To: Design office
Subject: Football robot for children, driven from a phone

We sell games to families with children from about eight years up. We want a palm-sized football robot that a child drives over Bluetooth from a phone app. It runs, steers, turns on the spot and kicks a light ball with two arms at its front. Two children, each with a robot, should be able to play a match on a table or a hard floor. It should look like a character, with a white body and face and a black head.

We plan 50,000 a year. The factory cost should stay under 9 euros without cells.

With its arms in any position it must fit a space 90 mm long, 70 mm wide and 75 mm high. It may weigh 110 g with cells. It should drive at 0.3 to 0.5 m/s, since anything faster runs off the table. The ball weighs 2 g and should roll ahead of the robot after a kick. Apart from what it stands on, everything should clear the floor by 1.5 mm. The phone must reach it from 8 m away in a room.

It runs at 3 V on alkaline cells from any shop. We want 8 hours of play from a set, at a mean of 0.4 W. EN 62115 applies: the cells may be reached only with a tool, and no small part may come loose when the compartment is opened.

Children are rough. A thumb presses the power button with 40 N. A hand leans on the head with 50 N, in the middle or straight over one side. An opponent runs into the outer end of an arm with 4 N. None of this may break anything.

Our factory moulds plastic toys. A mould may have two slides at most. Assembly is by hand, with screwdrivers, hand presses, glue and soldering irons; we have no welding equipment.

# The design

**What the brief comes down to**

Three load cases size the structure: 40 N down on the button, 50 N on the head directly over one wheel, and 4 N rearward at a paddle's outer end. Three targets pull on the drive: 0.3 to 0.5 m/s, 8 hours, and 9 euros. Positions below count from the floor under the middle of the base, with the front at −x.

**Design decisions**

1. **Two driven wheels and a skid.** Two wheels, each with its own motor, steer by their speed difference and turn on the spot. Four wheels would scrub sideways in every turn and cost power. The third contact is a skid moulded into the base, 35.4 mm behind the axle. The cells lie between axle and skid and keep it down.

2. **The wheel drives also kick.** A separate kicking motor would let the child time the kick. It would also add 5 g, gears, an H-bridge and leads, and the price decides against it. Instead, each wheel's last gear carries a cam that pushes its arm once a turn, so there is a kick every 57 mm of travel.

3. **Two AAA cells, crosswise behind the gears.** AA cells would last longer, but two add about 23 g and bring the robot to 114 g, over the limit. Lengthwise, a 48 mm bay behind a 26 mm gear case, with 25 mm of arm and paddle ahead, makes 99 mm, which is too long. Crosswise, the bay fits the 62 mm width.

4. **Three spur stages.** The wheels are 18 mm across and the motor runs at 12,000 rpm. Teeth of 8:28, 9:28 and 9:26 give 31.5:1, so 381 rpm and 0.36 m/s. Two stages of 3.5:1 would give 0.92 m/s. A worm does it in one stage, but at 40 to 50% efficiency against about 73%, and the cells can't spare that. The last gear has 26 teeth because 30 would lower the case by 0.8 mm, to 1.35 mm above the floor. Motors wound for 12,000 rpm at 3 V would fall below 0.3 m/s once the cells are under about 2.5 V (0.36 × 2.5 / 3 = 0.3). These are wound for 16,000, and the controller throttles them by cell voltage to 12,000.

5. **Torque.** The faster winding raises a motor's stall torque from 0.5 to 0.67 mN m (× 16 / 12) and its stall current from 0.45 to 0.8 A (× 16² / 12²). At 2.25 V, where the throttle is fully open, two stalled motors would draw 2 × 0.8 × 2.25 / 3 = 1.2 A through the cells' 1 A plug. The controller therefore holds each motor to 0.4 A, which with some 0.1 A for the logic makes 0.9 A. Each motor thus gives 0.13 mN m running and 0.33 at most; × 31.5 × 0.73, that is 3 and 7.7 mN m at the wheel. Rolling needs about 0.4 mN m a wheel (a tenth of 0.89 N weight × 9 mm / 2), and arm and ball add less than that on average. At the current limit the two tyres would push with 1.7 N, nearly twice the robot's weight, so they slip first.

6. **A cam that works both ways.** Its radius rises from 1.9 to 5.2 mm and swings the arm 23°. Driving forward, the arm turns at up to about 0.6 of the wheel's rate: 40 rad/s × 0.6 × 27.5 mm gives some 0.65 m/s at the paddle. The arm needs no return spring. At full speed it has about 84 ms to come down, and a free fall of 11 mm takes 47 ms. It can also lift 5° off the cam when struck from below.

7. **Arms of acetal, paddles of ABS.** Each arm is 2.2 mm thick, in a shell slot 3.6 mm wide. At the paddle's outer end the 4 N acts 10.2 mm outside the arm's middle. On the tenon that carries the paddle this makes 41 N mm / 0.97 mm³ = 42 MPa, below acetal's yield of about 60. A snap hook only keeps the paddle on.

8. **A hardened axle.** The wheel's middle is 2.4 mm outside its bearing. With the reaction 0.7 mm inside the bore, 50 N × 3.1 mm on a 1.5 mm axle gives 470 MPa. Boron steel at 34 HRC yields near 900.

9. **One gear case for both drives.** A centre frame has a gear chamber on each side, and two covers close it. The moulded bores are the axle bearings, which saves four bushes. The floor pushes the case up, off its posts, so the screws carry the load. The wheel is 17 mm out and the posts are 7.3 mm out on average: 50 N × 24.3 / 14.6 = 83 N on the two near screws, 42 N each on average. The front one, only 5.6 mm out, may have to carry 53 N (26.3 N, its row's share, × 22.6 / 11.2).

10. **Gear materials.** Pinion and output gear are PA6 and are pressed on knurls. The compound gears between them are acetal and run loose on 1 mm steel pins. Two meshes thus pair unlike plastics; the middle one runs acetal on acetal, with grease.

11. **A button that leads to posts.** The cap sits on a self-locking switch on the top board, which stands on two posts of the base. The button lies 2.2 mm ahead of the line between the board's two screws, so the board also tilts a little. For 40 N midway between screws 21.2 mm apart, 212 N mm / 2.5 mm³ gives about 84 MPa in the 1 mm FR4, which bears over 300.

12. **No wire to the shell.** Button, switch and LED belong to the base, and a four-way pin header joins the two boards. The shell lifts off freely. Six leads remain, two from the cells and two from each motor, in three plugs. The main board narrows to a tongue at the rear, where the antenna stands free.

13. **A closed cell bay.** The door has two tongues and one M2 screw in a brass insert. A nylon washer on the screw's waisted shank keeps the screw in the door. The plus contacts lie 0.5 mm deep, so a 0.8 mm pip reaches them and the flat end of a reversed cell doesn't.

14. **A head in two halves.** The halves close around the side discs. White face and chin plates are cemented into recesses, which gives two colours without two-shot tools. The head's screws enter from below, out of sight.

**How each piece is made**

- Shell, base, door, button, head, plates, discs, gear case and paddles: injection moulded ABS, drafted, with walls mostly 1 to 1.4 mm. Only the discs (two slides) and the gear frame (one) need slides.
- Arms, wheels and compound gears: injection moulded acetal. Pinions and output gears: injection moulded PA6. Each set of teeth lies whole in one mould half.
- Tyres: moulded natural rubber, stretched 2% over the rim.
- Axles: cut from wire, knurled, quenched and tempered, nickel-plated.
- Cell contacts: stamped from 0.3 mm steel and nickel-plated. Cell springs: coiled and plated.
- Boards: FR4, etched and reflowed.
- Bought: motors, capacitors, switch, LED, connectors, pins, insert, door screw and washer, ribbon, and twenty tapping screws of one size, 1.7 × 5.

**Order of assembly**

1. Press pinions on motors and output gears on axles; solder capacitors and leads to the motors, and springs to the cell contacts; snap paddles on arms; stretch tyres on wheels.
2. Load one side of the gear frame with pins, gears, axle, motor and arm. Screw on its cover and press on the wheel. Repeat on the other side.
3. Melt the insert into the base, push in the cell contacts and solder on their leads.
4. Screw in the drive, then the main board; plug in the leads; add the top board with its button.
5. Cement in the face and chin plates, close the head around the discs and screw it to the shell.
6. Lower the shell over button and arms, and drive four screws from below.
7. Glue in the ribbon that lifts the cells; fit cells, washer, door and screw.

For service, the rear shell screws are reached through the empty cell bay.

**Check against the brief**

| Target | Verdict |
|---|---|
| 90 × 70 × 75 mm | Met: 79 × 62 × 64, arms fully lifted |
| 110 g | Met: 91 g with cells |
| 0.3 to 0.5 m/s | Met by estimate down to 2.25 V: 0.36, less 7% for a load of up to 0.8 mN m a wheel, is 0.33. Missed from about 2 V down: 0.36 × 16 / 12 × 2 / 3 = 0.32, less 8%, is just under 0.3. That needs a faster winding, or a cut-off above 2 V with the hours counted to there. To be tested on worn cells |
| 1.5 mm floor clearance | Met: 2.1 under the gear case, about 2.2 under a lowered paddle |
| Ball rolls ahead | To be tested |
| 3 V, mean 0.4 W | 3 V met by two cells in series. 0.4 W not shown: logic 0.15 W, and two motors at 0.18 W for two thirds of the time, make 0.39 W, too close for estimates; the current in play must be measured |
| 8 hours | Missed by estimate: about 2.6 Wh usable / 0.4 W = 6.5 hours. Question to the buyer: is that enough, or may the robot grow and weigh 114 g or more for AA cells? |
| 8 m radio reach | To be tested |
| Two robots in a match | Not shown: how each phone keeps to its own robot must be settled in the firmware and tried with two pairs |
| EN 62115 | The door's screw needs a tool and has a washer to keep it in. Open: the door's corners (see below); the washer's hold and the rest to be tested |
| 40 N on the button | Board met in bending; its tilt and the switch to be tested |
| 50 N on the head | Axle met; head, shell, axle bores and screw pull-out in ABS to be tested |
| 4 N on an arm | Tenon met; the rest of the arm, at its lowest, and the snap hook to be tested |
| 9 euros | Not costed, which must be done for 50,000 a year before release; served by two motors for four movements, moulded bearings and one size of tapping screw |

**Weak spots I accept, and one still open**

- The child can't time a kick, and the kick is slower in reverse.
- Nothing measures wheel speed, so drift is trimmed in the app.
- The drive has no seals against hair and dust.
- Not accepted but open: a fingernail can lift a door corner by an estimated 0.7 mm at 5 N. In proportion, 13 N would bring it out of the 1.8 mm recess, without a tool. The door needs stiffer ribs or screws nearer its corners.

The model that follows still has the AAA bay. Its release waits for the buyer's answer, since AA cells would reshape base and shell, and for the open points above.

design.py (build123d, millimetres) builds the pieces and their assembly, and ends with product, the parts list, where each made piece names the folder of its shop programs. Its other words: bodies: what moves as one, the first standing still; joins: how the copies of a body hold; joints: a tree, each at 0 in the pose drawn; after: joints that move first; holds_by: the pair that keeps a setting, or hand, or load; flexible: thin and springy; stops: copies that meet at the end of a range; couples: gears, screws, belts and cables; followers: pushed along until they touch; rolls: how it runs on the floor; cables: drawn only; order: each copy with the way it comes from, and how far; show: about six seconds of the product at work; along: threaded on before the wire is fixed; yearly: how many are made in a year; spec: the ratings, loads, sizes and flows of such a product; turn: leaves its place by turning; drives: what moves each axis; tools: tool points with their payload. Part 1 of 2:

FILE: design.py
"""BeeWi KickBee a two-wheeled football robot whose wheel drives also work its two kicking arms."""

import functools
import math

from build123d import *


# The robot faces -x and its left side is -y.
DRAFT = 0.5
LEAD_IN = 0.3
SIDES = (1, -1)
UP, DOWN = (Align.CENTER, Align.CENTER, Align.MIN), (Align.CENTER, Align.CENTER, Align.MAX)

# Tapping screws and their bosses
SCREW_D, SCREW_L, SCREW_HEAD_D, SCREW_HEAD_H = 1.7, 5, 3.2, 1.4
PILOT_D, PILOT_DEPTH, CLEAR_D, BOSS_D = 1.35, 5.5, 1.9, 3.6
WELL_D, TOWER_D, SEAT_T = 3.7, 5.8, 1.2

# Shell: height, front, rear, half width, front and rear corner radii
SEAM_Z = 9
SHELL_ROWS = [
    (SEAM_Z, -30.0, 29.7, 31.0, 14.5, 11.0),
    (23, -28.4, 29.3, 30.2, 14.0, 10.7),
    (37, -23.1, 28.6, 27.7, 12.5, 9.8),
    (51, -15.0, 27.1, 22.9, 10.3, 8.8),
    (65, -7.5, 24.6, 15.4, 8.0, 8.0),
]
FRONT_BOW, REAR_BOW, SIDE_BOW, WIDEST_X = 80, 130, 100, 6
SHELL_WALL = 1.4
CROWN_Z, CROWN_SLOPE, CROWN_BOW, CROWN_EDGE = 60.9, 8, 70, 5
SLOT_W, SLOT_TOP = 3.6, 17.3
BUTTON_X, BUTTON_L, BUTTON_W, BUTTON_PROUD = 16.3, 7, 9.2, 2.1
BUTTON_FLANGE_Z, BUTTON_FLANGE_T, BUTTON_LIFT, BUTTON_TRAVEL, BUTTON_LOCKED = 57.2, 0.9, 0.25, 1.5, 1
LED_AT, LED_D, LED_TOP = (9, 6.7), 3, 61.8

# Head, measured from the axis of the side discs
HEAD_X, HEAD_Z, HEAD_SLOPE = -3.3, 55.6, 19
HEAD_R, HEAD_NOSE, HEAD_HALF, HEAD_BOW, HEAD_EDGE = 8.1, 33.7, 29.2, 100, 3
REVEAL_H, REVEAL_DEPTH = 0.5, 0.35
VENT_D, VENT_X, VENT_PITCH = 1.6, -4.8, (4.3, 6.5)
BROW_X, BROW_END_X, BROW_HALF, BROW_W, BROW_DEPTH = -17.7, -21.6, 19.7, 0.6, 0.4
FACE_HALF, FACE_X, FACE_CORNER_X, FACE_GAP = 17.2, -24.6, -23.4, 0.15
EYE_Y, EYE_W, EYE_X = 5.4, 1.5, -30.4
DISC_D, DISC_RIM, DISC_H = 13, 0.7, 1.7
HEAD_WALL, FACE_T, GLUE_LINE = 1.3, 1, 0.05
STEM_D, NECK_L, COLLAR_D, COLLAR_T = 4, HEAD_WALL + 0.15, 6, 1
FACE_PEGS = [(-26.5, s * 11) for s in SIDES]
HEAD_PINS = [(-22, s * 23.5) for s in SIDES]
HEAD_SCREWS = [(-7, s * 18) for s in SIDES]
NECK_SCREWS, NECK_PEG = [(-9, s * 9) for s in SIDES], (-15, 0)
PEG_D, NECK_PEG_D = 1.6, 2.4

# Base
FLOOR_Z, STEP_Z, STEP_IN, BAND_EDGE, STEP_EDGE = 3, 5.8, 3.1, 2.9, 1.6
BASE_WALL, LIP_T, LIP_H, NOTCH_END = 1.2, 1, 1.5, -24.6
FRONT_TOWERS, FRONT_TOWER_Z = [(-14.8, s * 22.2) for s in SIDES], 25
SKID_X, SKID_L, SKID_W = 23.9, 2.2, 9

# Bay for two IEC LR03 (AAA) cells, 10.5 x 44.5 at most
BAY_X, CELL_PITCH, CELL_Z, CELL_D, CELL_L, BAY_R, BAY_WALL = 11.6, 10.5, 10.2, 10.3, 44.3, 5.4, 1.1
BAY_HALF, BAY_END, CONTACT_SLOT, CONTACT_WINDOW = 23, 24.05, 0.45, 4.8
CELL_XS = (BAY_X - CELL_PITCH / 2, BAY_X + CELL_PITCH / 2)
BAY_W, ROOF_Z = CELL_PITCH + 2 * BAY_R, CELL_Z + BAY_R + BAY_WALL
REAR_TOWERS, REAR_TOWER_Z = [(BAY_X, s * 18.7) for s in SIDES], 42
DOOR_T, DOOR_PLAY, DOOR_SWING, DOOR_SCREW, DOOR_TAB_R = 1.8, 0.2, 12, (-1.6, 0), 2.6
KEEL_W, KEEL_H, DOOR_RIB_W, DOOR_RIB_H = 1.3, 2.5, 1.2, 1.6
TONGUE_Y, TONGUE_W, TONGUE_L, TONGUE_PLAY = 14, 5, 1.2, 0.15
DOOR_SCREW_L, WAIST_D, WAIST_END, RETAINER_D, RETAINER_T = 6, 1.5, 3, 4, 0.5
INSERT_Z, INSERT_L, INSERT_D, INSERT_HOLE = 9.3, 3, 3, 2.75
RIBBON_W, RIBBON_T, RIBBON_GLUED, RIBBON_WRAP = 6, 0.1, 3.5, 235
CONTACT_T, CONTACT_W, CONTACT_BARB, CONTACT_BITE, CONTACT_Z, CONTACT_H = 0.3, 6.8, 0.3, 0.15, 4.9, 9.2
TAG_W, TAG_H, TAG_HOLE = 2.2, 5.5, 0.9
DIMPLE_D, DIMPLE_H, DIMPLE_AT = 2, 0.25, CELL_Z - CONTACT_Z
CONTACT_Y = BAY_END - CONTACT_T
CELL_SPRING_D, CELL_SPRING_WIRE, CELL_SPRING_L = 4, 0.4, 2 * CONTACT_Y - DIMPLE_H - CELL_L

# Wheels
WHEEL_X, WHEEL_R, WHEEL_Y, WHEEL_W = -11.5, 9, 17, 3.4
RIM_R, RIDGE_H, RIDGE_W, TYRE_STRETCH, AXLE_D, AXLE_L, KNURL_D = 7.5, 0.4, 1, 0.15, 1.5, 18, 1.6

# Gear train 8:28, 9:28, 9:26
MODULE, MOTOR_TEETH, SMALL_TEETH, LARGE_TEETH, OUTPUT_TEETH, SHIFT, BACKLASH = 0.4, 8, 9, 28, 26, 0.4, 0.08
STAGE_ANGLES = (70, 57, 90)
GEAR_W, SMALL_W, PINION_W = 1.6, 2.1, 2.5
PIN_D, PIN_L, PIVOT_D, PIVOT_L = 1, 10, 1.5, 14
RUNNING, GEAR_PLAY, PIN_PLAY, PRESS = 0.15, 0.12, 0.04, 0.06

# Three-arc kicking cam: radii of base, flanks, corners and top, the angle of its top, and its room beside pinion and heel
CAM_LOW, CAM_FLANK, CAM_CORNER, CAM_HIGH, CAM_DWELL, CAM_CLEAR = 1.9, 5.9, 1.3, 5.2, 60, 0.55

# Gear case; depths count from the robot's middle plane
WEB, CASE_HALF, CASE_WALL, CASE_R, BELLY_R, HOLLOW_R, COVER_T = 0.6, 11.5, 1, 7.25, 6.75, 1.5, 1.2
HOLE_FLOOR, END_PLAY, PIN_BOSS_D, BEARING_L, TIP_ROOM = 0.5, 0.15, 2.85, 2.8, 0.3
PINION_AT, FIRST_AT, SECOND_AT, OUTPUT_AT, MOTOR_AT = 2.1, 2.4, 4.5, 6.6, 6.7
CAM_AT = SECOND_AT + GEAR_W + SMALL_W + CAM_CLEAR
OUTPUT_W, CAM_W = CAM_AT - OUTPUT_AT, CASE_HALF - END_PLAY - CAM_AT
NOSE_X, NOSE_R, NOSE_ZS = -20.8, 3, (23, 8.4)
CASE_SCREWS = [(-14.2, 28.6), (-22.1, 9.2)]
CASE_EARS, EAR_T, EAR_EDGE = [(-25.8, 5.6, 11), (4.4, 9, 21)], 1.6, 2  # x, y and z of the seats on the right
MOTOR_D, MOTOR_FLATS, MOTOR_L, MOTOR_SHAFT_D, MOTOR_TAG_X, MOTOR_TAG_L = 12, 10, 15, 1, 4.2, 2.2

# Arms and paddles
ARM_Y, ARM_T, THIGH_L, THIGH_H, THIGH_SLOPE, SHIN_L, SHIN_H, SHIN_SLOPE = 10, 2.2, 16, 2.8, 32, 9.9, 3.6, 21
ARM_RIM, ARM_GROOVE = 0.85, 0.9
PADDLE_IN, PADDLE_PEAK, PADDLE_OUT = -2.4, 2.4, 10.2
PADDLE_LOW, PADDLE_HIGH, PADDLE_TOE = -2.8, 3.3, 0.4
PADDLE_HEEL_T, PADDLE_PEAK_T, PADDLE_TOE_T, PADDLE_SWEEP = 3.9, 4.7, 5.5, 2
HOOK_H, HOOK_T, HOOK_END, WINDOW_SILL = 2.6, 0.8, 4.4, 3.6
TENON_H, TENON_L, HOOK_SLIT, SNUG = 1.2, 2.4, 0.5, 0.03
BARB_AT, BARB_H, BARB_PLAY, BARB_RAKE = 3.6, 0.45, 0.2, 10
PIVOT, STROKE, LIFT_OFF, HUB_R, SLEEVE_R, SLEEVE_AT = (-20, 18.5), 23, 5, 2.1, 1.7, 6
HEEL_FACING, HEEL_FROM, HEEL_TO, HEEL_TIP_R, HEEL_SLIM = 160, 3.3, 9.7, 0.7, 2.6

# Boards, switch, JST ZH sockets and the 2.54 mm pin header between the boards
BOARD_T, BOARD_HOLE = 1, 2
POST_TIP = 5.5
MAIN_Z, MAIN_FRONT, MAIN_SCREWS = 36.2, -14, [(BAY_X, s * 11.5) for s in SIDES]
MAIN_STEPS = [(7.8, 19.4), (15.4, 15), (24, 7.3)]  # the board is so wide to each side as far as that x
TOP_Z, TOP_X, TOP_SIZE, TOP_SCREWS = 48.5, 13.5, (17, 27), [(18.5, s * 10.6) for s in SIDES]
SOCKETS = {"cells": (4.7, -17, 2), "left motor": (4.5, -11.8, 2), "right motor": (4.5, 11.8, 2)}
HEADER_AT, HEADER_PITCH, HEADER_WAYS, HEADER_HOLE = (10.2, -8.3), 2.54, 4, 1
HEADER_PIN, HEADER_MATED, HEADER_TAIL, HEADER_SOCKET_H = 0.64, 6, 3, 8.5
ZH_PITCH, ZH_W, ZH_H, ZH_MATED, ZH_HOLE = 1.5, 3.5, 4.5, 5.6, 0.75
SWITCH_W, SWITCH_H, SWITCH_PINS, PLUNGER, PLUNGER_TOP = 5.8, 5, (4.5, 2), (2.6, 2), 60
LED_PITCH, LEAD_HOLE = 2.54, 0.9


def sin(angle):
    return math.sin(math.radians(angle))


def cos(angle):
    return math.cos(math.radians(angle))


def tan(angle):
    return math.tan(math.radians(angle))


def polar(radius, angle):
    return Vector(radius * cos(angle), radius * sin(angle))


# Shaft centres in the side view (x, z)
AXLE = Vector(WHEEL_X, WHEEL_R)
SECOND = AXLE + polar(MODULE * (SMALL_TEETH + OUTPUT_TEETH) / 2, STAGE_ANGLES[0])
FIRST = SECOND + polar(MODULE * (SMALL_TEETH + LARGE_TEETH) / 2, STAGE_ANGLES[1])
MOTOR = FIRST + polar(MODULE * (MOTOR_TEETH + LARGE_TEETH) / 2, STAGE_ANGLES[2])
KNEE = polar(THIGH_L, 180 + THIGH_SLOPE)
WRIST = KNEE + polar(SHIN_L, 180 - SHIN_SLOPE)
COVER_OUT = CASE_HALF + COVER_T
MOTOR_END = MOTOR_AT + MOTOR_L
HEAD = Location((HEAD_X, 0, HEAD_Z), (0, -HEAD_SLOPE, 0))
DRIVE = Location(Plane.XZ)


def level(z):
    return Plane.XY.offset(z)


def pins(places, d, root, tip, draft=DRAFT):
    """Bosses or cored holes along z, d across at the tip and growing toward the root; up to 3 long they are straight."""
    length, way = abs(tip - root), math.copysign(1, tip - root)
    planes = [Plane((*tuple(p)[:2], root), z_dir=(0, 0, way)) for p in places]
    if length <= 3 or not draft:
        return [Solid.make_cylinder(d / 2, length, plane) for plane in planes]
    return [Solid.make_cone(d / 2 + length * tan(draft), d / 2, length, plane) for plane in planes]


def holes(places, d, mouth, floor, draft=DRAFT, lead_in=LEAD_IN):
    """Cored holes with a lead-in at the mouth."""
    way = math.copysign(1, floor - mouth)
    cones = [Solid.make_cone(d / 2 + lead_in, d / 2 - 0.1, lead_in + 0.1, Plane((*tuple(p)[:2], mouth), z_dir=(0, 0, way))) for p in places]
    return pins(places, d, mouth, floor, draft) + cones


def slab(x0, x1, y0, y1, root, tip, draft=DRAFT):
    """A rib or pocket along z, at size at its root and drafted toward its tip."""
    lean = abs(tip - root) * tan(draft)
    (x0, x1), (y0, y1) = sorted((x0, x1)), sorted((y0, y1))
    ends = [Wire.make_polygon([(x0 + k, y0 + k, z), (x1 - k, y0 + k, z), (x1 - k, y1 - k, z), (x0 + k, y1 - k, z)]) for k, z in ((0, root), (lean, tip))]
    return Solid.make_loft(ends, ruled=True)


def tie(a, b, root, tip):
    """A rib along z that ties two posts together."""
    span = Vector(b) - Vector(a)
    return slab(0, span.length, -0.7, 0.7, root, tip).moved(Location((*a, 0), math.degrees(math.atan2(span.Y, span.X))))


def outline(*corners):
    """A flat face through the corners, looking up."""
    face = Face(Wire.make_polygon([Vector(*tuple(c)[:2]) for c in corners]))
    return face if face.normal_at().Z > 0 else -face


# ---------------------------------------------------------------- shell


def plan(row, inset=0.0, widen=(1, 1, 1)):
    """A level section of the body: four bowed sides and four round corners."""
    _, front, rear, half, front_r, rear_r = row
    front, rear, half = front + inset * widen[0], rear - inset * widen[1], half - inset * widen[2]
    side_r = SIDE_BOW - inset
    side = Vector(WIDEST_X, half - side_r)
    corners = []
    for end, bow, r, way in ((front, FRONT_BOW - inset, front_r - inset, 1), (rear, REAR_BOW - inset, rear_r - inset, -1)):
        centre = Vector(end + way * bow, 0)
        span, along = (side - centre).length, (side - centre).normalized()
        foot = ((bow - r) ** 2 - (side_r - r) ** 2 + span**2) / (2 * span)
        corner = centre + along * foot + Vector(along.Y, -along.X) * way * math.sqrt((bow - r) ** 2 - foot**2)
        a, b = (corner - centre).normalized(), (corner - side).normalized()
        corners.append([corner + d * r for d in (a, (a + b).normalized(), b)])
    flank = side + ((corners[0][2] + corners[1][2]) / 2 - side).normalized() * side_r
    right = [*corners[0], flank, *corners[1][::-1]]
    left = [Vector(p.X, -p.Y) for p in right]
    ring = [right[0], Vector(front, 0), *left, Vector(rear, 0), *right[::-1]]
    return Face(Wire([Edge.make_three_point_arc(*ring[k : k + 3]) for k in range(0, 16, 2)]))


def leans(k):
    """How much wider the wall is, measured level, at the front, rear and sides of a row."""
    below, above = SHELL_ROWS[max(k - 1, 0)], SHELL_ROWS[min(k + 1, len(SHELL_ROWS) - 1)]
    return [math.hypot(1, (above[i] - below[i]) / (above[0] - below[0])) for i in (1, 2, 3)]


@functools.cache
def shell_body(inset=0.0):
    """The bell-shaped body with its crown and the saddle for the head."""
    with BuildPart() as body:
        loft([plan(row, inset, leans(k)).moved(Pos(0, 0, row[0])) for k, row in enumerate(SHELL_ROWS)])
        with BuildSketch(Plane((BUTTON_X, 0, CROWN_Z), x_dir=(0, 1, 0), z_dir=(1, 0, tan(CROWN_SLOPE)))):
            with Locations((0, -CROWN_BOW)):
                Circle(CROWN_BOW - inset)
        extrude(amount=60, both=True, mode=Mode.INTERSECT)
        fillet(body.faces().filter_by(GeomType.CYLINDER).sort_by(Axis.Z)[-1].edges(), CROWN_EDGE - inset)
        r = HEAD_R + 0.1 + inset
        centre = Vector(HEAD_X, HEAD_Z) + polar(0.1, 90 + HEAD_SLOPE)
        under, behind = centre + polar(r, HEAD_SLOPE - 90), centre + polar(r, -1)
        ahead = under + polar(45, 180 + HEAD_SLOPE)
        with BuildSketch(Plane.XZ):
            with BuildLine():
                Polyline(behind, behind + polar(15, 89), (ahead.X, behind.Y + 15), ahead, under)
                RadiusArc(behind, under, r)
            make_face()
        extrude(amount=40, both=True, mode=Mode.SUBTRACT)
    return body.part


def arm_slots():
    """The two openings for the arms, open at the shell's rim."""
    with BuildPart() as slots:
        with BuildSketch(Plane.YZ.offset(SHELL_ROWS[0][1] - 1)) as section:
            with Locations(*[(s * ARM_Y, (SEAM_Z - 1 + SLOT_TOP) / 2) for s in SIDES]):
                Trapezoid(SLOT_W + 0.15, SLOT_TOP - SEAM_Z + 1, 89)
            fillet(section.vertices().group_by(Axis.Y)[-1], 0.4)
        extrude(amount=5.5)
    return slots.part


def on_saddle(place):
    """Where a point under the head lies in the middle of the saddle's wall."""
    return (HEAD * Pos(*place, -HEAD_R - SHELL_WALL / 2)).position


def make_shell():
    collar_z = BUTTON_FLANGE_Z + BUTTON_FLANGE_T + BUTTON_LIFT
    with BuildPart() as inside:
        for places, z in ((FRONT_TOWERS, FRONT_TOWER_Z), (REAR_TOWERS, REAR_TOWER_Z)):
            add(pins(places, BOSS_D, CROWN_Z, z))
            add([slab(x - 0.65, x + 0.65, y, math.copysign(32, y), z + 19, z + 1) for x, y in places])
            add(holes(places, PILOT_D - 0.15, z, z + 14), mode=Mode.SUBTRACT)
        # The collar guides the button and keeps it in; it stands clear of the flange, so that the switch comes right up
        with BuildSketch(level(collar_z)):
            with Locations((BUTTON_X, 0)):
                Ellipse(BUTTON_L / 2 + 1.2, BUTTON_W / 2 + 1.2)
        extrude(amount=3)
    with BuildPart() as shell:
        add(shell_body())
        add(shell_body(SHELL_WALL).cut(*inside.solids()), mode=Mode.SUBTRACT)
        add(arm_slots(), mode=Mode.SUBTRACT)
        with BuildSketch(level(BUTTON_FLANGE_Z)):
            with Locations((BUTTON_X, 0)):
                Ellipse(BUTTON_L / 2 + 0.2, BUTTON_W / 2 + 0.2)
            with Locations(LED_AT):
                Circle(LED_D / 2 + 0.1)
        extrude(amount=6, mode=Mode.SUBTRACT)
        # A lead-in finds the button as the shell comes down
        for more, z in ((LEAD_IN + 0.1, collar_z - 0.1), (-0.1, collar_z + LEAD_IN + 0.1)):
            with BuildSketch(level(z)):
                with Locations((BUTTON_X, 0)):
                    Ellipse(BUTTON_L / 2 + 0.2 + more, BUTTON_W / 2 + 0.2 + more)
        loft(mode=Mode.SUBTRACT)
        # The head's screws and peg pass the saddle at a slant
        for place, d in [(p, SCREW_D + 0.6) for p in NECK_SCREWS] + [(NECK_PEG, NECK_PEG_D + 0.6)]:
            with Locations(on_saddle(place)):
                Cylinder(d / 2, 3, mode=Mode.SUBTRACT)
    return shell.part


def make_button():
    """The power button; z = 0 is the underside of its flange."""
    top = CROWN_Z + BUTTON_PROUD - BUTTON_FLANGE_Z
    with BuildPart() as button:
        for less, z in ((0, 0), (0.12, top + 1)):
            with BuildSketch(level(z)):
                Ellipse(BUTTON_W / 2 - less, BUTTON_L / 2 - less, rotation=90)
        loft()
        split(bisect_by=Plane((0, 0, top), z_dir=(-sin(CROWN_SLOPE), 0, cos(CROWN_SLOPE))), keep=Keep.BOTTOM)
        fillet(button.faces().sort_by(Axis.Z)[-1].edges(), 0.5)
        with BuildSketch():
            Ellipse(BUTTON_L / 2 + 0.9, BUTTON_W / 2 + 0.9)
        extrude(amount=BUTTON_FLANGE_T)
        # Cored on both sides of the socket for the switch's plunger
        add([slab(-1.5, 1.5, s * 1.9, s * 3.2, 0, top - 1.4) for s in SIDES], mode=Mode.SUBTRACT)
        with BuildSketch():
            Rectangle(PLUNGER[0] - PRESS, PLUNGER[1] - PRESS)
        extrude(amount=PLUNGER_TOP - BUTTON_FLANGE_Z, mode=Mode.SUBTRACT)
        chamfer(button.edges().group_by(Axis.Z)[0].filter_by(lambda e: e.geom_type == GeomType.LINE and abs(e.center().Y) < 1.2), LEAD_IN)
    return button.part


# ---------------------------------------------------------------- head


@functools.cache
def head_body(inset=0.0):
    """The upper half of the head: a bowed round nose, a round back and drafted sides."""
    r, nose, pole = HEAD_R - inset, HEAD_R - HEAD_BOW, (HEAD_BOW - HEAD_NOSE, 0, 0)
    with BuildPart() as body:
        with BuildSketch(Plane(pole, x_dir=polar(1, -60), z_dir=polar(1, -150))):
            with BuildLine():
                Polyline((nose, r), (0, r), (0, 0), (nose - r, 0))
                RadiusArc((nose - r, 0), (nose, r), r)
            make_face()
        revolve(axis=Axis(pole, (0, 0, 1)), revolution_arc=120)
        with BuildSketch(Plane.XZ):
            with BuildLine():
                Polyline((0, r), (0, r + 1), (-40, r + 1), (-40, 0), (r, 0))
                RadiusArc((0, r), (r, 0), r)
            make_face()
        extrude(amount=40, both=True, mode=Mode.INTERSECT)
        with BuildSketch(Plane.YZ):
            Trapezoid(2 * (HEAD_HALF - inset), 10, 89, align=(Align.CENTER, Align.MIN))
        extrude(amount=40, both=True, mode=Mode.INTERSECT)
        flanks = body.faces().sort_by(Axis.Y)
        fillet([e for f in (flanks[0], flanks[-1]) for e in f.edges() if (e @ 0.5).Z > 0.1], HEAD_EDGE - inset)
    return body.part


def face_zone(grow, draft):
    """The part of the head's plan that the white face takes; a positive draft widens it upward."""
    ends = []
    for z in (-1, HEAD_R + 1):
        more = grow + z * tan(draft)
        half, corner_x = FACE_HALF + more, FACE_CORNER_X + more
        with BuildSketch(level(z)) as zone:
            with BuildLine():
                Polyline((corner_x, half), (-40, half), (-40, -half), (corner_x, -half))
                ThreePointArc((corner_x, -half), (FACE_X + more, 0), (corner_x, half))
            make_face()
            fillet(zone.vertices().group_by(Axis.X)[-1], 1.5 + more)
        ends.append(zone.sketch.face().outer_wire())
    return Solid.make_loft(ends, ruled=True)


@functools.cache
def head_room(share=1.0):
    """The room in a head half; the wall steps in behind the face."""
    behind_face = face_zone((FACE_GAP + HEAD_WALL) * share, 1).cut(head_body(FACE_T + GLUE_LINE + (HEAD_WALL - 0.1) * share))
    return head_body(HEAD_WALL * share).cut(behind_face)


@functools.cache
def head_half():
    """What the two halves share: the wall, the recess for the face and the seats of the discs."""
    with BuildPart() as half:
        add(head_body())
        add(face_zone(FACE_GAP, 1).cut(head_body(FACE_T + GLUE_LINE)), mode=Mode.SUBTRACT)
        add(head_room(), mode=Mode.SUBTRACT)
        add(pins(FACE_PEGS, PEG_D + 0.1, 4.5, HEAD_R, 0), mode=Mode.SUBTRACT)
        Cylinder(STEM_D / 2 + 0.05, 3 * HEAD_HALF, rotation=(90, 0, 0), mode=Mode.SUBTRACT)
    return half.part


def eyes(width, draft):
    """The two eyes in the head's plan; a positive draft widens them upward."""
    with BuildPart() as both:
        with BuildSketch():
            with Locations(*[(EYE_X - 4, s * EYE_Y) for s in SIDES]):
                SlotOverall(8 + width - EYE_W, width)
        extrude(amount=HEAD_R, taper=-draft)
    return both.part


def make_head_top():
    ceiling = HEAD_R - HEAD_WALL / 2
    with BuildPart() as top:
        add(head_half())
        # Two ribs show through the face plate as its eyes.
        add((eyes(EYE_W - 0.1, -DRAFT) & head_body(0.2)).cut(head_body(FACE_T + 0.5)))
        # A reveal marks the seam.
        with BuildSketch():
            Rectangle(100, 100)
            add(head_body(REVEAL_DEPTH).faces().sort_by(Axis.Z)[0], mode=Mode.SUBTRACT)
        extrude(amount=REVEAL_H, mode=Mode.SUBTRACT)
        with BuildSketch(level(HEAD_R)):
            with Locations((VENT_X, 0)), GridLocations(*VENT_PITCH, 2, 3):
                Circle(VENT_D / 2)
        extrude(amount=-2, mode=Mode.SUBTRACT)
        with BuildSketch(level(HEAD_R)):
            SlotArc(Edge.make_three_point_arc((BROW_END_X, -BROW_HALF), (BROW_X, 0), (BROW_END_X, BROW_HALF)), BROW_W)
        extrude(amount=BROW_DEPTH, both=True, mode=Mode.SUBTRACT)
        # Screw bosses and locating pins
        add(pins(HEAD_SCREWS, BOSS_D, ceiling, 0))
        add(holes(HEAD_SCREWS, PILOT_D - 0.05, 0, PILOT_DEPTH + 1), mode=Mode.SUBTRACT)
        add(pins(HEAD_PINS, PEG_D + 0.8, ceiling, 0))
        add(pins(HEAD_PINS, PEG_D, 0, -2.5))
        chamfer(top.edges().group_by(Axis.Z)[0], LEAD_IN)
    return top.part


def head_underside_holes():
    """Wells for the screws that close the head, and pilots for those that hold it on the shell."""
    return pins(HEAD_SCREWS, WELL_D, -HEAD_R, -SEAT_T) + holes(NECK_SCREWS, PILOT_D - 0.05, -HEAD_R, PILOT_DEPTH - HEAD_R)


def make_head_bottom():
    floor = HEAD_WALL / 2 - HEAD_R
    with BuildPart() as bottom:
        add(head_half().mirror(Plane.XY))
        # Screw wells, sockets for the pins, and the bosses and peg that sit on the shell
        add(pins(HEAD_SCREWS, TOWER_D, floor, 0))
        add(pins(HEAD_SCREWS, CLEAR_D, 0, -2), mode=Mode.SUBTRACT)
        add(pins(HEAD_PINS, BOSS_D, floor, 0))
        add(holes(HEAD_PINS, PEG_D + 0.1, 0, -6.5), mode=Mode.SUBTRACT)
        add(pins(NECK_SCREWS, BOSS_D, floor, PILOT_DEPTH - HEAD_R))
        add(head_underside_holes(), mode=Mode.SUBTRACT)
        add(pins([NECK_PEG], NECK_PEG_D, floor, -HEAD_R - 1.6))
        chamfer(bottom.edges().group_by(Axis.Z)[0], LEAD_IN)
    return bottom.part


@functools.cache
def face_half():
    """A white plate that lies flush in the head's recess, cemented on two pegs."""
    with BuildPart() as plate:
        add(head_body())
        add(face_zone(0, -1), mode=Mode.INTERSECT)
        add(head_body(FACE_T), mode=Mode.SUBTRACT)
        split(bisect_by=level(0.08))
        add(pins(FACE_PEGS, PEG_D, HEAD_R - FACE_T / 2, 5))
    return plate.part


def make_face_plate():
    with BuildPart() as plate:
        add(face_half())
        add(eyes(EYE_W, DRAFT), mode=Mode.SUBTRACT)
    return plate.part


def make_chin_plate():
    with BuildPart() as plate:
        add(face_half().mirror(Plane.XY))
    return plate.part


def make_side_disc():
    """z = 0 is the back of the disc; the head's halves close on its stem, between disc and collar."""
    with BuildPart() as disc:
        with BuildSketch(Plane.XZ):
            with BuildLine():
                TangentArc((0, DISC_H), (DISC_D / 2, DISC_RIM + 0.3), tangent=(1, 0))
                Polyline((DISC_D / 2, DISC_RIM + 0.3), (DISC_D / 2, 0), (0, 0), (0, DISC_H))
            make_face()
        revolve(axis=Axis.Z)
        fillet(disc.edges().filter_by(GeomType.CIRCLE).filter_by(lambda e: e.is_closed).sort_by(Axis.Z)[-1], 0.3)
        add(pins([(0, 0)], STEM_D, 0, -NECK_L))
        add(pins([(0, 0)], COLLAR_D, -NECK_L, -NECK_L - COLLAR_T))
        add(pins([(0, 0)], STEM_D - 2, -NECK_L - COLLAR_T, 0), mode=Mode.SUBTRACT)
    return disc.part


# ---------------------------------------------------------------- base and cell bay


def base_plan(inset, z):
    return plan(SHELL_ROWS[0], inset).moved(Pos(0, 0, z))


def bay_body(grow, half, foot=FLOOR_Z + DOOR_T):
    """The vault over the two cells, open downward."""
    r = BAY_R + grow
    with BuildPart() as bay:
        with BuildSketch(Plane.XZ) as section:
            with Locations((BAY_X, foot)):
                Trapezoid(CELL_PITCH + 2 * r + 0.18, CELL_Z + r - foot, 89, align=(Align.CENTER, Align.MIN))
            fillet(section.vertices().group_by(Axis.Y)[-1], r - 0.2)
        extrude(amount=half + 1, both=True)
        add(slab(-10, 40, -half - 0.1, half + 0.1, FLOOR_Z, ROOF_Z + 1), mode=Mode.INTERSECT)
    return bay.part


def door_plan(grow):
    """The door's recess, with the tab for its screw in the middle of the front edge."""
    tab_r = DOOR_TAB_R + DOOR_PLAY + grow
    with BuildSketch() as door:
        with Locations((BAY_X, 0)):
            Rectangle(BAY_W + 0.3 + 2 * grow, 2 * (BAY_END + 0.15 + grow))
        chamfer(door.vertices(), 0.6)
        with Locations(DOOR_SCREW):
            Circle(tab_r)
            Rectangle(6, 2 * tab_r, align=(Align.MIN, Align.CENTER))
        fillet([v for v in door.vertices() if v.X > DOOR_SCREW[0] + 1 and abs(v.Y) < tab_r + 1], 1 - grow)
    return door.sketch


def contact_slots():
    """T-slots at the bay's ends, two for the terminals and one for the bridge: lips hold the plates' edges, and barbs bite into the sides.
    The plates' dimples lie 0.5 deep: a cell's plus pip, 0.8 high at least, reaches them, and the flat end of a reversed cell doesn't."""
    seat, top, grip = FLOOR_Z + DOOR_T, CONTACT_Z + CONTACT_H + 0.1, CONTACT_W / 2 + CONTACT_BARB - CONTACT_BITE
    slots = []
    for x0, x1, s in [(x, x, -1) for x in CELL_XS] + [(*CELL_XS, 1)]:
        slots.append(slab(x0 - grip, x1 + grip, s * (BAY_END - CONTACT_SLOT), s * (BAY_END + 0.08), seat, top))
        slots.append(slab(x0 - CONTACT_WINDOW / 2, x1 + CONTACT_WINDOW / 2, s * (BAY_HALF - 1), s * (BAY_END + 0.08), seat, top))
    return slots


def tag_windows():
    """Slots in the bay's roof, which steady the terminals by their tags."""
    half, vault = TAG_W / 2 + 0.25, CELL_Z + BAY_R
    slots = []
    for x in CELL_XS:
        channel = slab(x - half, x + half, 1 - BAY_HALF, -BAY_END - 0.05, CELL_Z + 2, ROOF_Z + 0.1)
        slots.append(channel - slab(x - 2, x + 2, 2 - BAY_HALF, CONTACT_SLOT - BAY_END, ROOF_Z + 1, vault))
    return slots


def tongue_windows():
    """Gaps in the bay's rear wall, over the ledges that carry the door's tongues."""
    edge = BAY_X + BAY_W / 2
    return [slab(edge - 0.3, edge + 2, s * (TONGUE_Y - TONGUE_W / 2 - 0.4), s * (TONGUE_Y + TONGUE_W / 2 + 0.4), ROOF_Z, FLOOR_Z + DOOR_T) for s in SIDES]


def arm_notches():
    return [slab(-35, NOTCH_END + 0.1, s * (ARM_Y - SLOT_W / 2 - 0.07), s * (ARM_Y + SLOT_W / 2 + 0.07), FLOOR_Z - 1, SEAM_Z + LIP_H + 1) for s in SIDES]


def tower_wells():
    """The shell's screws lie deep in the towers; the rear ones are reached through the cell bay. The boards' posts are cored likewise."""
    wells = pins(FRONT_TOWERS, WELL_D, FLOOR_Z, FRONT_TOWER_Z - SEAT_T) + pins(REAR_TOWERS, WELL_D, ROOF_Z - 2, REAR_TOWER_Z - SEAT_T)
    for places, z in ((MAIN_SCREWS, MAIN_Z), (TOP_SCREWS, TOP_Z)):
        wells += pins(places, WELL_D - 0.7, ROOF_Z - 3, z - POST_TIP - SEAT_T)
    return wells


def door_recess():
    with BuildPart() as recess:
        extrude(door_plan(0).moved(Pos(0, 0, FLOOR_Z)), DOOR_T, taper=1)
        # Room for the washer that keeps the screw in the door
        with BuildSketch(level(FLOOR_Z + DOOR_T)):
            with Locations(DOOR_SCREW):
                Circle(RETAINER_D / 2 + 0.2)
                Rectangle(4, RETAINER_D - 1, align=(Align.MIN, Align.CENTER))
        extrude(amount=RETAINER_T + 0.15)
    return recess.part


def make_base():
    floor, lip_in = FLOOR_Z + BASE_WALL, SHELL_WALL + 0.15
    with BuildPart() as base:
        extrude(base_plan(0, STEP_Z), SEAM_Z - STEP_Z)
        fillet(base.edges().group_by(Axis.Z)[0], BAND_EDGE)
        extrude(base_plan(STEP_IN, FLOOR_Z), STEP_Z - FLOOR_Z + 0.5)
        fillet(base.edges().group_by(Axis.Z)[0], STEP_EDGE)
        # A reveal marks the seam.
        with BuildSketch(level(SEAM_Z)):
            Rectangle(100, 100)
            add(base_plan(REVEAL_DEPTH, 0), mode=Mode.SUBTRACT)
        extrude(amount=-REVEAL_H, mode=Mode.SUBTRACT)
        # The lip inside the shell, and the room
        extrude(base_plan(lip_in, SEAM_Z), LIP_H, taper=3)
        extrude(base_plan(lip_in + LIP_T, SEAM_Z + LIP_H), STEP_Z + BASE_WALL - SEAM_Z - LIP_H, taper=1, mode=Mode.SUBTRACT)
        extrude(base_plan(STEP_IN + BASE_WALL, floor), 3, mode=Mode.SUBTRACT)
        # Notches for the arms, between cheeks
        for s in SIDES:
            with BuildSketch(level(floor)):
                with Locations((NOTCH_END, s * ARM_Y)):
                    Rectangle(10, SLOT_W + 2, align=(Align.MAX, Align.CENTER))
                add(base_plan(STEP_IN + BASE_WALL / 2, 0), mode=Mode.INTERSECT)
            extrude(amount=STEP_Z + BASE_WALL - floor)
        add(arm_notches(), mode=Mode.SUBTRACT)
        # Cell bay, boss for the door's screw, towers for the shell and posts for the boards
        add(bay_body(BAY_WALL, BAY_END + BAY_WALL, floor) & Solid.extrude(base_plan(STEP_IN + 0.3, FLOOR_Z), (0, 0, ROOF_Z)))
        with Locations((*DOOR_SCREW, floor)):
            Cone(DOOR_TAB_R + DOOR_PLAY + 0.9, INSERT_D / 2 + 1, INSERT_Z - floor, align=UP)
        add(slab(DOOR_SCREW[0], CELL_XS[0] - BAY_R, -DOOR_TAB_R - 1.6, DOOR_TAB_R + 1.6, floor, FLOOR_Z + DOOR_T + BASE_WALL))
        add(pins(FRONT_TOWERS, TOWER_D, floor, FRONT_TOWER_Z))
        add(pins(REAR_TOWERS, TOWER_D, ROOF_Z - 0.5, REAR_TOWER_Z))
        for places, z in ((MAIN_SCREWS, MAIN_Z), (TOP_SCREWS, TOP_Z)):
            add(pins(places, TOWER_D - 0.6, ROOF_Z - 2, z - POST_TIP) + pins(places, BOSS_D, z - POST_TIP, z))
        for tower, main, top in zip(REAR_TOWERS, MAIN_SCREWS, TOP_SCREWS):
            add([tie(main, tower, ROOF_Z - 0.5, MAIN_Z - 0.5), tie(main, top, ROOF_Z - 0.5, MAIN_Z - 0.5)])
        for places, z in ((MAIN_SCREWS, MAIN_Z), (TOP_SCREWS, TOP_Z)):
            add(holes(places, PILOT_D - 0.05, z, z - POST_TIP + 0.2), mode=Mode.SUBTRACT)
        # The gear case stands on four posts, which take the tilt of a load on one wheel; a peg between each pair locates it
        outside, rim_x = slab(-40, SHELL_ROWS[0][1] + STEP_IN + 0.8, -20, 20, 0, STEP_Z + 0.5, 0), SHELL_ROWS[0][1] + lip_in + LIP_T / 2
        for (x, y, z), root in zip(CASE_EARS, (floor, ROOF_Z - 2)):
            posts, peg = [(x, s * y) for s in SIDES], pins([(x, 0)], CLEAR_D - 0.1, root, z + EAR_T, 0)[0]
            peg = peg.chamfer(LEAD_IN, None, peg.edges().group_by(Axis.Z)[-1])
            ribs = [tie((rim_x, k * y), (x, k * y), root, SEAM_Z + LIP_H - 0.2) for k in (-1, 0, 1)] if x < WHEEL_X else [tie(*posts, root, z - 0.5)]
            add([part - outside for part in (*pins(posts, BOSS_D - 0.1, root, z), *ribs, peg)])
            add(holes(posts, PILOT_D - 0.05, z, z - SCREW_L + EAR_T - 1), mode=Mode.SUBTRACT)
        add(bay_body(0, BAY_HALF), mode=Mode.SUBTRACT)
        add(door_recess(), mode=Mode.SUBTRACT)
        add(contact_slots() + tag_windows() + tongue_windows(), mode=Mode.SUBTRACT)
        # A lip between the cells takes the bridge's top edge
        add(slab(BAY_X - 1, BAY_X + 1, BAY_END - CONTACT_SLOT - 1.2, BAY_END - CONTACT_SLOT, CELL_Z + BAY_R + 0.1, CONTACT_Z + CONTACT_H - 0.7))
        add(tower_wells(), mode=Mode.SUBTRACT)
        for places, z in ((FRONT_TOWERS, FRONT_TOWER_Z), (REAR_TOWERS, REAR_TOWER_Z)):
            add(pins(places, CLEAR_D, z, z - 2), mode=Mode.SUBTRACT)
        # Seat of the M2 heat-set insert, which the door's screw draws against its floor
        with Locations((*DOOR_SCREW, INSERT_Z)):
            Cone(INSERT_HOLE / 2, INSERT_HOLE / 2 + 0.025, INSERT_L, align=DOWN, mode=Mode.SUBTRACT)
        add(pins([DOOR_SCREW], 2.2, FLOOR_Z + DOOR_T, INSERT_Z - INSERT_L), mode=Mode.SUBTRACT)
        # One opening for the wheels and the belly of the gear case
        with BuildSketch(level(FLOOR_Z)):
            with Locations((WHEEL_X, 0)):
                Rectangle(2 * BELLY_R - 2.5, 2 * WHEEL_Y)
                with Locations(*[(0, s * WHEEL_Y) for s in SIDES]):
                    RectangleRounded(2 * WHEEL_R - 1.6, WHEEL_W + 1.2, 0.8)
                Rectangle(WHEEL_R - 0.8, 2 * WHEEL_Y, align=(Align.MAX, Align.CENTER))
        extrude(amount=BASE_WALL, mode=Mode.SUBTRACT)
        # The skid under the tail
        r = SKID_L / 2
        with BuildSketch(Plane.XZ):
            with BuildLine():
                Polyline((SKID_X - r, r), (SKID_X - r - 0.1, floor), (SKID_X + r + 0.1, floor), (SKID_X + r, r))
                ThreePointArc((SKID_X + r, r), (SKID_X, 0), (SKID_X - r, r))
            make_face()
        skid = extrude(amount=SKID_W / 2, both=True, mode=Mode.PRIVATE)
        add(skid & slab(0, 40, -SKID_W / 2, SKID_W / 2, floor, -1, 15))
    return base.part


def make_battery_door():
    """Two tongues hook in at the rear edge and one screw holds the middle of the front"""
    half, inner = BAY_W / 2 + 0.15 - DOOR_PLAY, FLOOR_Z + DOOR_T
    edge = BAY_X + half
    with BuildPart() as door:
        extrude(door_plan(-DOOR_PLAY).moved(Pos(0, 0, FLOOR_Z)), DOOR_T)
        # The rear edge is bevelled, so that the door can swing on its tongues.
        split(bisect_by=Plane((edge, 0, inner - 0.3), z_dir=(cos(DOOR_SWING), 0, -sin(DOOR_SWING))), keep=Keep.BOTTOM)
        for s in SIDES:
            with BuildSketch(Plane.XZ.offset(s * TONGUE_Y)):
                tip = edge + DOOR_PLAY + TONGUE_L
                underside = [(edge - 1.6, inner), (edge, inner), (edge, inner + TONGUE_PLAY), (tip - 0.4, inner + TONGUE_PLAY), (tip, inner + 0.4)]
                add(outline(*underside, (tip, inner + 1.3), (edge - 1, inner + 1.3)))
            extrude(amount=TONGUE_W / 2, both=True)
        # A keel between the cells and a rib along the front edge stiffen the plate
        add(slab(BAY_X - KEEL_W / 2, BAY_X + KEEL_W / 2, 1 - BAY_HALF, BAY_HALF - 1, inner, inner + KEEL_H))
        add(slab(BAY_X - half + 0.1, BAY_X - half + 0.1 + DOOR_RIB_W, 1 - BAY_HALF, BAY_HALF - 1, inner, inner + DOOR_RIB_H))
        # Countersink for an ISO 7046 M2 screw
        with Locations(Plane((*DOOR_SCREW, FLOOR_Z), z_dir=(0, 0, -1))):
            CounterSinkHole(1.1, 2, DOOR_T, 90)
    return door.part


def contact_plan(width):
    """A contact plate with a barb on each edge; y = 0 is its lower edge"""
    edge, barb = width / 2, width / 2 + CONTACT_BARB
    half = [(edge, 0), (edge, 2), (barb, 2.2), (barb, 3), (edge, 4.5), (edge, CONTACT_H - 0.8), (edge - 0.8, CONTACT_H)]
    return half + [(-x, y) for x, y in reversed(half)]


def terminal_plan():
    plate = contact_plan(CONTACT_W)
    tag = [(TAG_W / 2, CONTACT_H), (TAG_W / 2, CONTACT_H + TAG_H - 0.5), (TAG_W / 2 - 0.5, CONTACT_H + TAG_H)]
    return plate[:7] + tag + [(-x, y) for x, y in reversed(tag)] + plate[7:]


TAG_EYE = CONTACT_H + TAG_H - 1.2
CONTACT_CORNER = 0.2
TERMINAL_DIMPLES, BRIDGE_DIMPLES = [(0, DIMPLE_AT)], [(s * CELL_PITCH / 2, DIMPLE_AT) for s in SIDES]


def dimples(places, z):
    """Embossed on a cell's axis: one meets the plus pip of an IEC LR03 cell, or stands inside the spring"""
    return [Solid.make_cone(DIMPLE_D / 2 + DIMPLE_H, DIMPLE_D / 2, DIMPLE_H, Plane((*p, z))) for p in places]


def make_cell_terminal():
    with BuildPart() as terminal:
        with BuildSketch() as blank:
            add(outline(*terminal_plan()))
            fillet(blank.vertices(), CONTACT_CORNER)
            with Locations((0, TAG_EYE)):
                Circle(TAG_HOLE / 2, mode=Mode.SUBTRACT)
        extrude(amount=CONTACT_T)
        add(dimples(TERMINAL_DIMPLES, CONTACT_T))
        add(dimples(TERMINAL_DIMPLES, 0), mode=Mode.SUBTRACT)
    return terminal.part


def make_cell_bridge():
    with BuildPart() as bridge:
        with BuildSketch() as blank:
            add(outline(*contact_plan(CELL_PITCH + CONTACT_W)))
            fillet(blank.vertices(), CONTACT_CORNER)
        extrude(amount=CONTACT_T)
        add(dimples(BRIDGE_DIMPLES, CONTACT_T))
        add(dimples(BRIDGE_DIMPLES, 0), mode=Mode.SUBTRACT)
    return bridge.part


def make_cell_spring():
    with BuildPart() as spring:
        with BuildSketch():
            Circle(CELL_SPRING_D / 2)
            Circle(CELL_SPRING_D / 2 - CELL_SPRING_WIRE, mode=Mode.SUBTRACT)
        extrude(amount=CELL_SPRING_L)
    return spring.part


# ---------------------------------------------------------------- gear case
# These pieces lie in the side view: x along the robot, y up, z outward to the left.


def case_plan(inset=0.0):
    """The case's outline: a belt round the gears, the motor and the nose, drawn in where the boss of the door's screw stands."""
    top = MOTOR.Y + MOTOR_FLATS / 2 + 1.3
    rounds = [(AXLE, BELLY_R), (AXLE + Vector(BELLY_R + HOLLOW_R + 0.05, 0), -HOLLOW_R), (SECOND, CASE_R), (FIRST, CASE_R)]
    rounds += [(Vector(MOTOR.X + s * (CASE_R - 3.5), top - 3.5), 3.5) for s in SIDES]
    rounds += [(Vector(NOSE_X, z), NOSE_R) for z in NOSE_ZS]
    normals = []
    for (a, ra), (b, rb) in zip(rounds, rounds[1:] + rounds[:1]):
        normals.append(math.degrees(math.atan2((b - a).Y, (b - a).X) - math.acos((ra - rb) / (b - a).length)))
    edges = []
    for k, (centre, r) in enumerate(rounds):
        start, sweep = normals[k - 1], (normals[k] - normals[k - 1] + 180) % 360 - 180
        arc = [centre + polar(r - inset, start + sweep * f) for f in (0, 0.5, 1)]
        following, radius = rounds[(k + 1) % len(rounds)]
        edges += [Edge.make_three_point_arc(*arc), Edge.make_line(arc[2], following + polar(radius - inset, normals[k]))]
    return Face(Wire(edges))


def motor_plan(grow=0.0):
    """The section of an N20 motor can."""
    with BuildSketch() as can:
        Circle(MOTOR_D / 2 + grow)
        Rectangle(2 * MOTOR_D, MOTOR_FLATS + 2 * grow, mode=Mode.INTERSECT)
    return can.face()


def ear_holes(top):
    """Each ear has holes for two screws and, between them, for a peg."""
    return [Solid.make_cylinder(CLEAR_D / 2, top - z + 0.1, Plane((x, z - 0.1, k * y), z_dir=(0, 1, 0))) for x, y, z in CASE_EARS for k in (-1, 0, 1)]


def gear_room(centre, teeth, start, end):
    """What a large gear sweeps, with room for its play; a boss beside it is relieved so far."""
    return pins([centre], MODULE * (teeth + 2 - 2 * SHIFT) + 2 * TIP_ROOM, start, end, 0)[0]


def make_gear_frame():
    """The centre frame, with a gear chamber on each side of its web"""
    pivot, wall_x = Vector(PIVOT), NOSE_X - NOSE_R + CASE_WALL
    with BuildPart() as frame:
        extrude(case_plan(-CASE_HALF * tan(DRAFT)), CASE_HALF, taper=DRAFT)
        extrude(case_plan(CASE_WALL).moved(Pos(0, 0, CASE_HALF)), WEB - CASE_HALF, taper=DRAFT, mode=Mode.SUBTRACT)
        # Seats of the gear pins, which the cover shuts in, and inner bearing of the axle
        for centre, top in ((FIRST, FIRST_AT - END_PLAY), (SECOND, SECOND_AT - END_PLAY)):
            boss = pins([centre], PIN_BOSS_D, WEB, top)[0]
            add(boss - gear_room(FIRST, LARGE_TEETH, FIRST_AT - END_PLAY, SECOND_AT) if centre == SECOND else boss)
            add(holes([centre], PIN_D + PIN_PLAY, top, HOLE_FLOOR, 0, 0.15), mode=Mode.SUBTRACT)
        add(pins([AXLE], BOSS_D, WEB, HOLE_FLOOR + BEARING_L))
        add(holes([AXLE], AXLE_D + RUNNING, HOLE_FLOOR + BEARING_L, HOLE_FLOOR, 0), mode=Mode.SUBTRACT)
        # Seat of the arm's pin, tied to the nose
        add(pins([pivot], 4.2, WEB, SLEEVE_AT - END_PLAY))
        add(slab(wall_x - 0.5, pivot.X, pivot.Y - 1.4, pivot.Y + 1.4, WEB, SLEEVE_AT - END_PLAY))
        add(holes([pivot], PIVOT_D + PIN_PLAY, SLEEVE_AT - END_PLAY, HOLE_FLOOR, 0), mode=Mode.SUBTRACT)
        # Two ribs carry the motor's face.
        add([slab(MOTOR.X + s * 3, MOTOR.X + s * 4, MOTOR.Y - 1.4, MOTOR.Y + MOTOR_FLATS / 2 + 0.6, WEB, MOTOR_AT) for s in SIDES])
        # Five more centre the can's front end, which keeps the pinion in mesh.
        cradle = [slab(s * 5.2, s * 6.9, y - 0.6, y + 0.6, WEB, MOTOR_AT + 2.5) for s in SIDES for y in (-2.4, 2)]
        cradle.append(slab(-0.6, 0.6, MOTOR_FLATS / 2 - 0.2, MOTOR_FLATS / 2 + 0.8, WEB, MOTOR_AT + 2.5))
        add([rib.moved(Pos(MOTOR)) for rib in cradle])
        extrude(motor_plan(SNUG).moved(Pos(MOTOR.X, MOTOR.Y, MOTOR_AT)), 2.5, taper=-DRAFT, mode=Mode.SUBTRACT)
        extrude(motor_plan(SNUG).moved(Pos(MOTOR.X, MOTOR.Y, MOTOR_AT + 1.9)), 0.6, taper=-18, mode=Mode.SUBTRACT)
        add(pins(CASE_SCREWS, BOSS_D, WEB, CASE_HALF))
        within = Solid.extrude(case_plan(CASE_WALL / 2), (0, 0, CASE_HALF))
        for place, toward in ((CASE_SCREWS[0], 125), *((CASE_SCREWS[1], angle) for angle in (115, 180, 255))):
            add(slab(0, 4, -BOSS_D / 2 + 0.1, BOSS_D / 2 - 0.1, WEB, CASE_HALF).moved(Location((*place, 0), toward)) & within)
        add(holes(CASE_SCREWS, PILOT_D - 0.15, CASE_HALF, 0), mode=Mode.SUBTRACT)
        # The two edges of the notch in the nose stop the arm: the lower one takes its fall, the upper one lies past the cam's stroke.
        up, down = 180 + THIGH_SLOPE - LIFT_OFF, 180 + THIGH_SLOPE + STROKE
        upper, lower = pivot + polar(THIGH_H / 2, up - 90), pivot + polar(THIGH_H / 2, down + 90)
        with BuildSketch(level(CASE_HALF)):
            add(outline(upper, upper + polar(12, up), lower + polar(12, down), lower))
        extrude(amount=ARM_Y - ARM_T / 2 - 0.3 - CASE_HALF, mode=Mode.SUBTRACT)
        # Ears for the base's posts, and a rest for the main board
        for (x, y, z), way, root in zip(CASE_EARS, (-1, 1), (wall_x - 0.5, FIRST.X + CASE_R - 0.6)):
            lean = y * tan(DRAFT)
            add(slab(root, x + way * EAR_EDGE, z - lean, z + EAR_T + lean, 0, y + EAR_EDGE))
        add(slab(MOTOR.X - 0.6, MOTOR.X + 0.6, MAIN_Z - 1.8, MAIN_Z, 0, 3, 0))
        mirror(about=Plane.XY)
        add(ear_holes(MAIN_Z), mode=Mode.SUBTRACT)
    return frame.part

def make_left_cover():
    """Closes a gear chamber, carries the outer ends of the shafts and clamps the motor in its cup"""
    at_motor = lambda z: Pos(MOTOR.X, MOTOR.Y, z)
    with BuildPart() as cover:
        extrude(case_plan().moved(Pos(0, 0, CASE_HALF)), COVER_T)
        extrude(motor_plan(1.2).moved(at_motor(COVER_OUT)), MOTOR_END + COVER_T - COVER_OUT, taper=DRAFT)
        extrude(motor_plan(0.14).moved(at_motor(CASE_HALF)), MOTOR_END - CASE_HALF, taper=DRAFT, mode=Mode.SUBTRACT)
        extrude(motor_plan(0.14 + LEAD_IN).moved(at_motor(CASE_HALF)), LEAD_IN + 0.1, taper=45, mode=Mode.SUBTRACT)
        with BuildSketch(level(MOTOR_END)):
            with Locations(MOTOR):
                RectangleRounded(2 * MOTOR_TAG_X + 1.8, 6, 1.5)
        extrude(amount=2, mode=Mode.SUBTRACT)
        for centre, at in ((FIRST, FIRST_AT), (SECOND, SECOND_AT)):
            end = at + GEAR_W + SMALL_W + END_PLAY
            add(pins([centre], PIN_BOSS_D, CASE_HALF, end)[0] - gear_room(AXLE, OUTPUT_TEETH, OUTPUT_AT, CAM_AT + END_PLAY + TIP_ROOM))
            add(holes([centre], PIN_D + PIN_PLAY, end, HOLE_FLOOR + PIN_L + 0.3, 0, 0.15), mode=Mode.SUBTRACT)
        bearing_end = WHEEL_Y - WHEEL_W / 2 - 0.7
        add(pins([AXLE], BOSS_D + 0.2, COVER_OUT, bearing_end))
        with Locations((AXLE.X, AXLE.Y, COVER_OUT)):
            Cone(BOSS_D + 0.6, BOSS_D / 2, 1.1, align=UP)
        add(holes([AXLE], AXLE_D + RUNNING, CASE_HALF, bearing_end, 0), mode=Mode.SUBTRACT)
        # The arm's pin enters 3 deep, and has 0.7 of room for the scatter of its length.
        pivot_end = HOLE_FLOOR + PIVOT_L + 0.7
        add(pins([PIVOT], BOSS_D, COVER_OUT, pivot_end + 1))
        add(holes([PIVOT], PIVOT_D + PIN_PLAY, CASE_HALF, pivot_end, 0), mode=Mode.SUBTRACT)
        add(pins(CASE_SCREWS, CLEAR_D, CASE_HALF, COVER_OUT), mode=Mode.SUBTRACT)
        # Three pegs centre it inside the frame's wall.
        reach = CASE_R - CASE_WALL - 0.08 - PEG_D / 2
        pegs = [FIRST + polar(reach, -10), SECOND + polar(reach, -38), Vector(NOSE_X, NOSE_ZS[0]) + polar(reach + NOSE_R - CASE_R, 140)]
        add(pins(pegs, PEG_D, CASE_HALF, CASE_HALF - 1.5))
        chamfer(cover.edges().filter_by_position(Axis.Z, CASE_HALF - 1.51, CASE_HALF - 1.49).filter_by(GeomType.CIRCLE), LEAD_IN)
    return cover.part


def make_right_cover():
    with BuildPart() as cover:
        add(make_left_cover().mirror(Plane.XY))
    return cover.part


# ---------------------------------------------------------------- gears, axles and wheels


def gear_plan(teeth):
    """20 degree involute teeth, one of them on +x; small gears are shifted out and large ones in"""
    shift = SHIFT if teeth < 17 else -SHIFT
    pitch_r = MODULE * teeth / 2
    base_r, root_r = pitch_r * cos(20), pitch_r - MODULE * (1.25 - shift)
    tip_r = pitch_r + MODULE * (1 + shift - (0.12 if shift > 0 else 0))
    involute = lambda r: math.degrees(math.sqrt((r / base_r) ** 2 - 1) - math.acos(base_r / r))
    thickness = MODULE * (math.pi / 2 + 2 * shift * tan(20)) - BACKLASH / 2
    at_base = math.degrees(thickness / 2 / pitch_r) + involute(pitch_r)
    flank = [(r, at_base - involute(r)) for r in (base_r + (tip_r - base_r) * (k / 5) ** 1.5 for k in range(6))]
    edges, step = [], 360 / teeth
    for k in range(teeth):
        rise, fall = [polar(r, k * step - a) for r, a in flank], [polar(r, k * step + a) for r, a in reversed(flank)]
        root = [polar(root_r, k * step + a) for a in (at_base, step / 2, step - at_base)]
        edges += [Edge.make_line(polar(root_r, k * step - at_base), rise[0]), Edge.make_spline(rise)]
        edges.append(Edge.make_three_point_arc(rise[-1], polar(tip_r, k * step), fall[0]))
        edges += [Edge.make_spline(fall), Edge.make_line(fall[-1], root[0]), Edge.make_three_point_arc(*root)]
    return Face(Wire(edges))


def make_pinion():
    with BuildPart() as pinion:
        extrude(gear_plan(MOTOR_TEETH), PINION_W)
        add(holes([(0, 0)], MOTOR_SHAFT_D, PINION_W, 0, 0, 0.15), mode=Mode.SUBTRACT)
    return pinion.part


def make_compound_gear():
    with BuildPart() as gear:
        extrude(gear_plan(LARGE_TEETH), GEAR_W)
        extrude(gear_plan(SMALL_TEETH).moved(Pos(0, 0, GEAR_W)), SMALL_W)
        add(holes([(0, 0)], PIN_D + GEAR_PLAY, 0, GEAR_W + SMALL_W, 0, 0.2), mode=Mode.SUBTRACT)
    return gear.part


def cam_plan(inset=0.0):
    """The cam's lobe lies on +x. Its two flanks are alike, so it works in either direction and on either side."""
    flank_out, corner_out = CAM_FLANK - CAM_LOW, CAM_HIGH - CAM_CORNER
    apart = math.degrees(math.acos((flank_out**2 + corner_out**2 - (CAM_FLANK - CAM_CORNER) ** 2) / (2 * flank_out * corner_out)))
    corner, flank = polar(corner_out, CAM_DWELL / 2), polar(flank_out, CAM_DWELL / 2 - apart)
    shoulder, foot = math.degrees(math.atan2((corner - flank).Y, (corner - flank).X)), CAM_DWELL / 2 - apart + 180
    upper = [polar(CAM_HIGH - inset, CAM_DWELL / 2)]
    for centre, r, start, end in ((corner, CAM_CORNER, CAM_DWELL / 2, shoulder), (flank, CAM_FLANK, shoulder, foot)):
        upper += [centre + polar(r - inset, angle) for angle in ((start + end) / 2, end)]
    ring = [*upper, Vector(inset - CAM_LOW, 0), *(Vector(p.X, -p.Y) for p in reversed(upper)), Vector(CAM_HIGH - inset, 0), upper[0]]
    return Face(Wire([Edge.make_three_point_arc(*ring[k : k + 3]) for k in range(0, 12, 2)]))


def make_output_gear():
    """The last gear, with the cam that works the arm. Its teeth run on past the pinion's end, so no end play brings cam and pinion together."""
    with BuildPart() as gear:
        extrude(gear_plan(OUTPUT_TEETH), OUTPUT_W)
        with BuildSketch(level(OUTPUT_W)):
            add(cam_plan())
            add(cam_plan(1), mode=Mode.SUBTRACT)
            Circle(CAM_LOW - 0.05)
        extrude(amount=CAM_W)
        add(holes([(0, 0)], AXLE_D, 0, OUTPUT_W + CAM_W, 0), mode=Mode.SUBTRACT)
    return gear.part


AXLE_AT = HOLE_FLOOR + END_PLAY
KNURLS = [(OUTPUT_AT + 0.5 - AXLE_AT, OUTPUT_AT + OUTPUT_W + CAM_W - 0.5 - AXLE_AT), (WHEEL_Y - WHEEL_W / 2 - AXLE_AT, AXLE_L - 0.5)]


def make_axle():
    """Steel wire, knurled under the output gear and the wheel, then quenched and tempered"""
    with BuildPart() as axle:
        Cylinder(AXLE_D / 2, AXLE_L, align=(Align.CENTER, Align.CENTER, Align.MIN))
        chamfer(axle.edges().filter_by(GeomType.CIRCLE), 0.2)
        for start, end in KNURLS:
            add(pins([(0, 0)], KNURL_D, start, end, 0))
    return axle.part


def make_wheel():
    """A rim with a ridge for the tyre, a web and a hub; z = 0 is its middle."""
    half = WHEEL_W / 2
    with BuildPart() as wheel:
        Cylinder(RIM_R, WHEEL_W)
        Cylinder(RIM_R + RIDGE_H, RIDGE_W)
        for s in SIDES:
            with BuildSketch(level(s * half)):
                Circle(RIM_R - 1)
                Circle(2, mode=Mode.SUBTRACT)
            extrude(amount=-s * (half - 0.6), mode=Mode.SUBTRACT)
        add(pins([(0, 0)], 4, -half, -half - 0.4))
        add(holes([(0, 0)], AXLE_D, -half - 0.4, half, 0), mode=Mode.SUBTRACT)
    return wheel.part


def make_tyre():
    with BuildPart() as tyre:
        Cylinder(WHEEL_R, WHEEL_W)
        fillet(tyre.edges().filter_by(GeomType.CIRCLE), 0.8)
        Cylinder(RIM_R - TYRE_STRETCH, WHEEL_W, mode=Mode.SUBTRACT)
        Cylinder(RIM_R + RIDGE_H - TYRE_STRETCH, RIDGE_W + 0.1, mode=Mode.SUBTRACT)
    return tyre.part
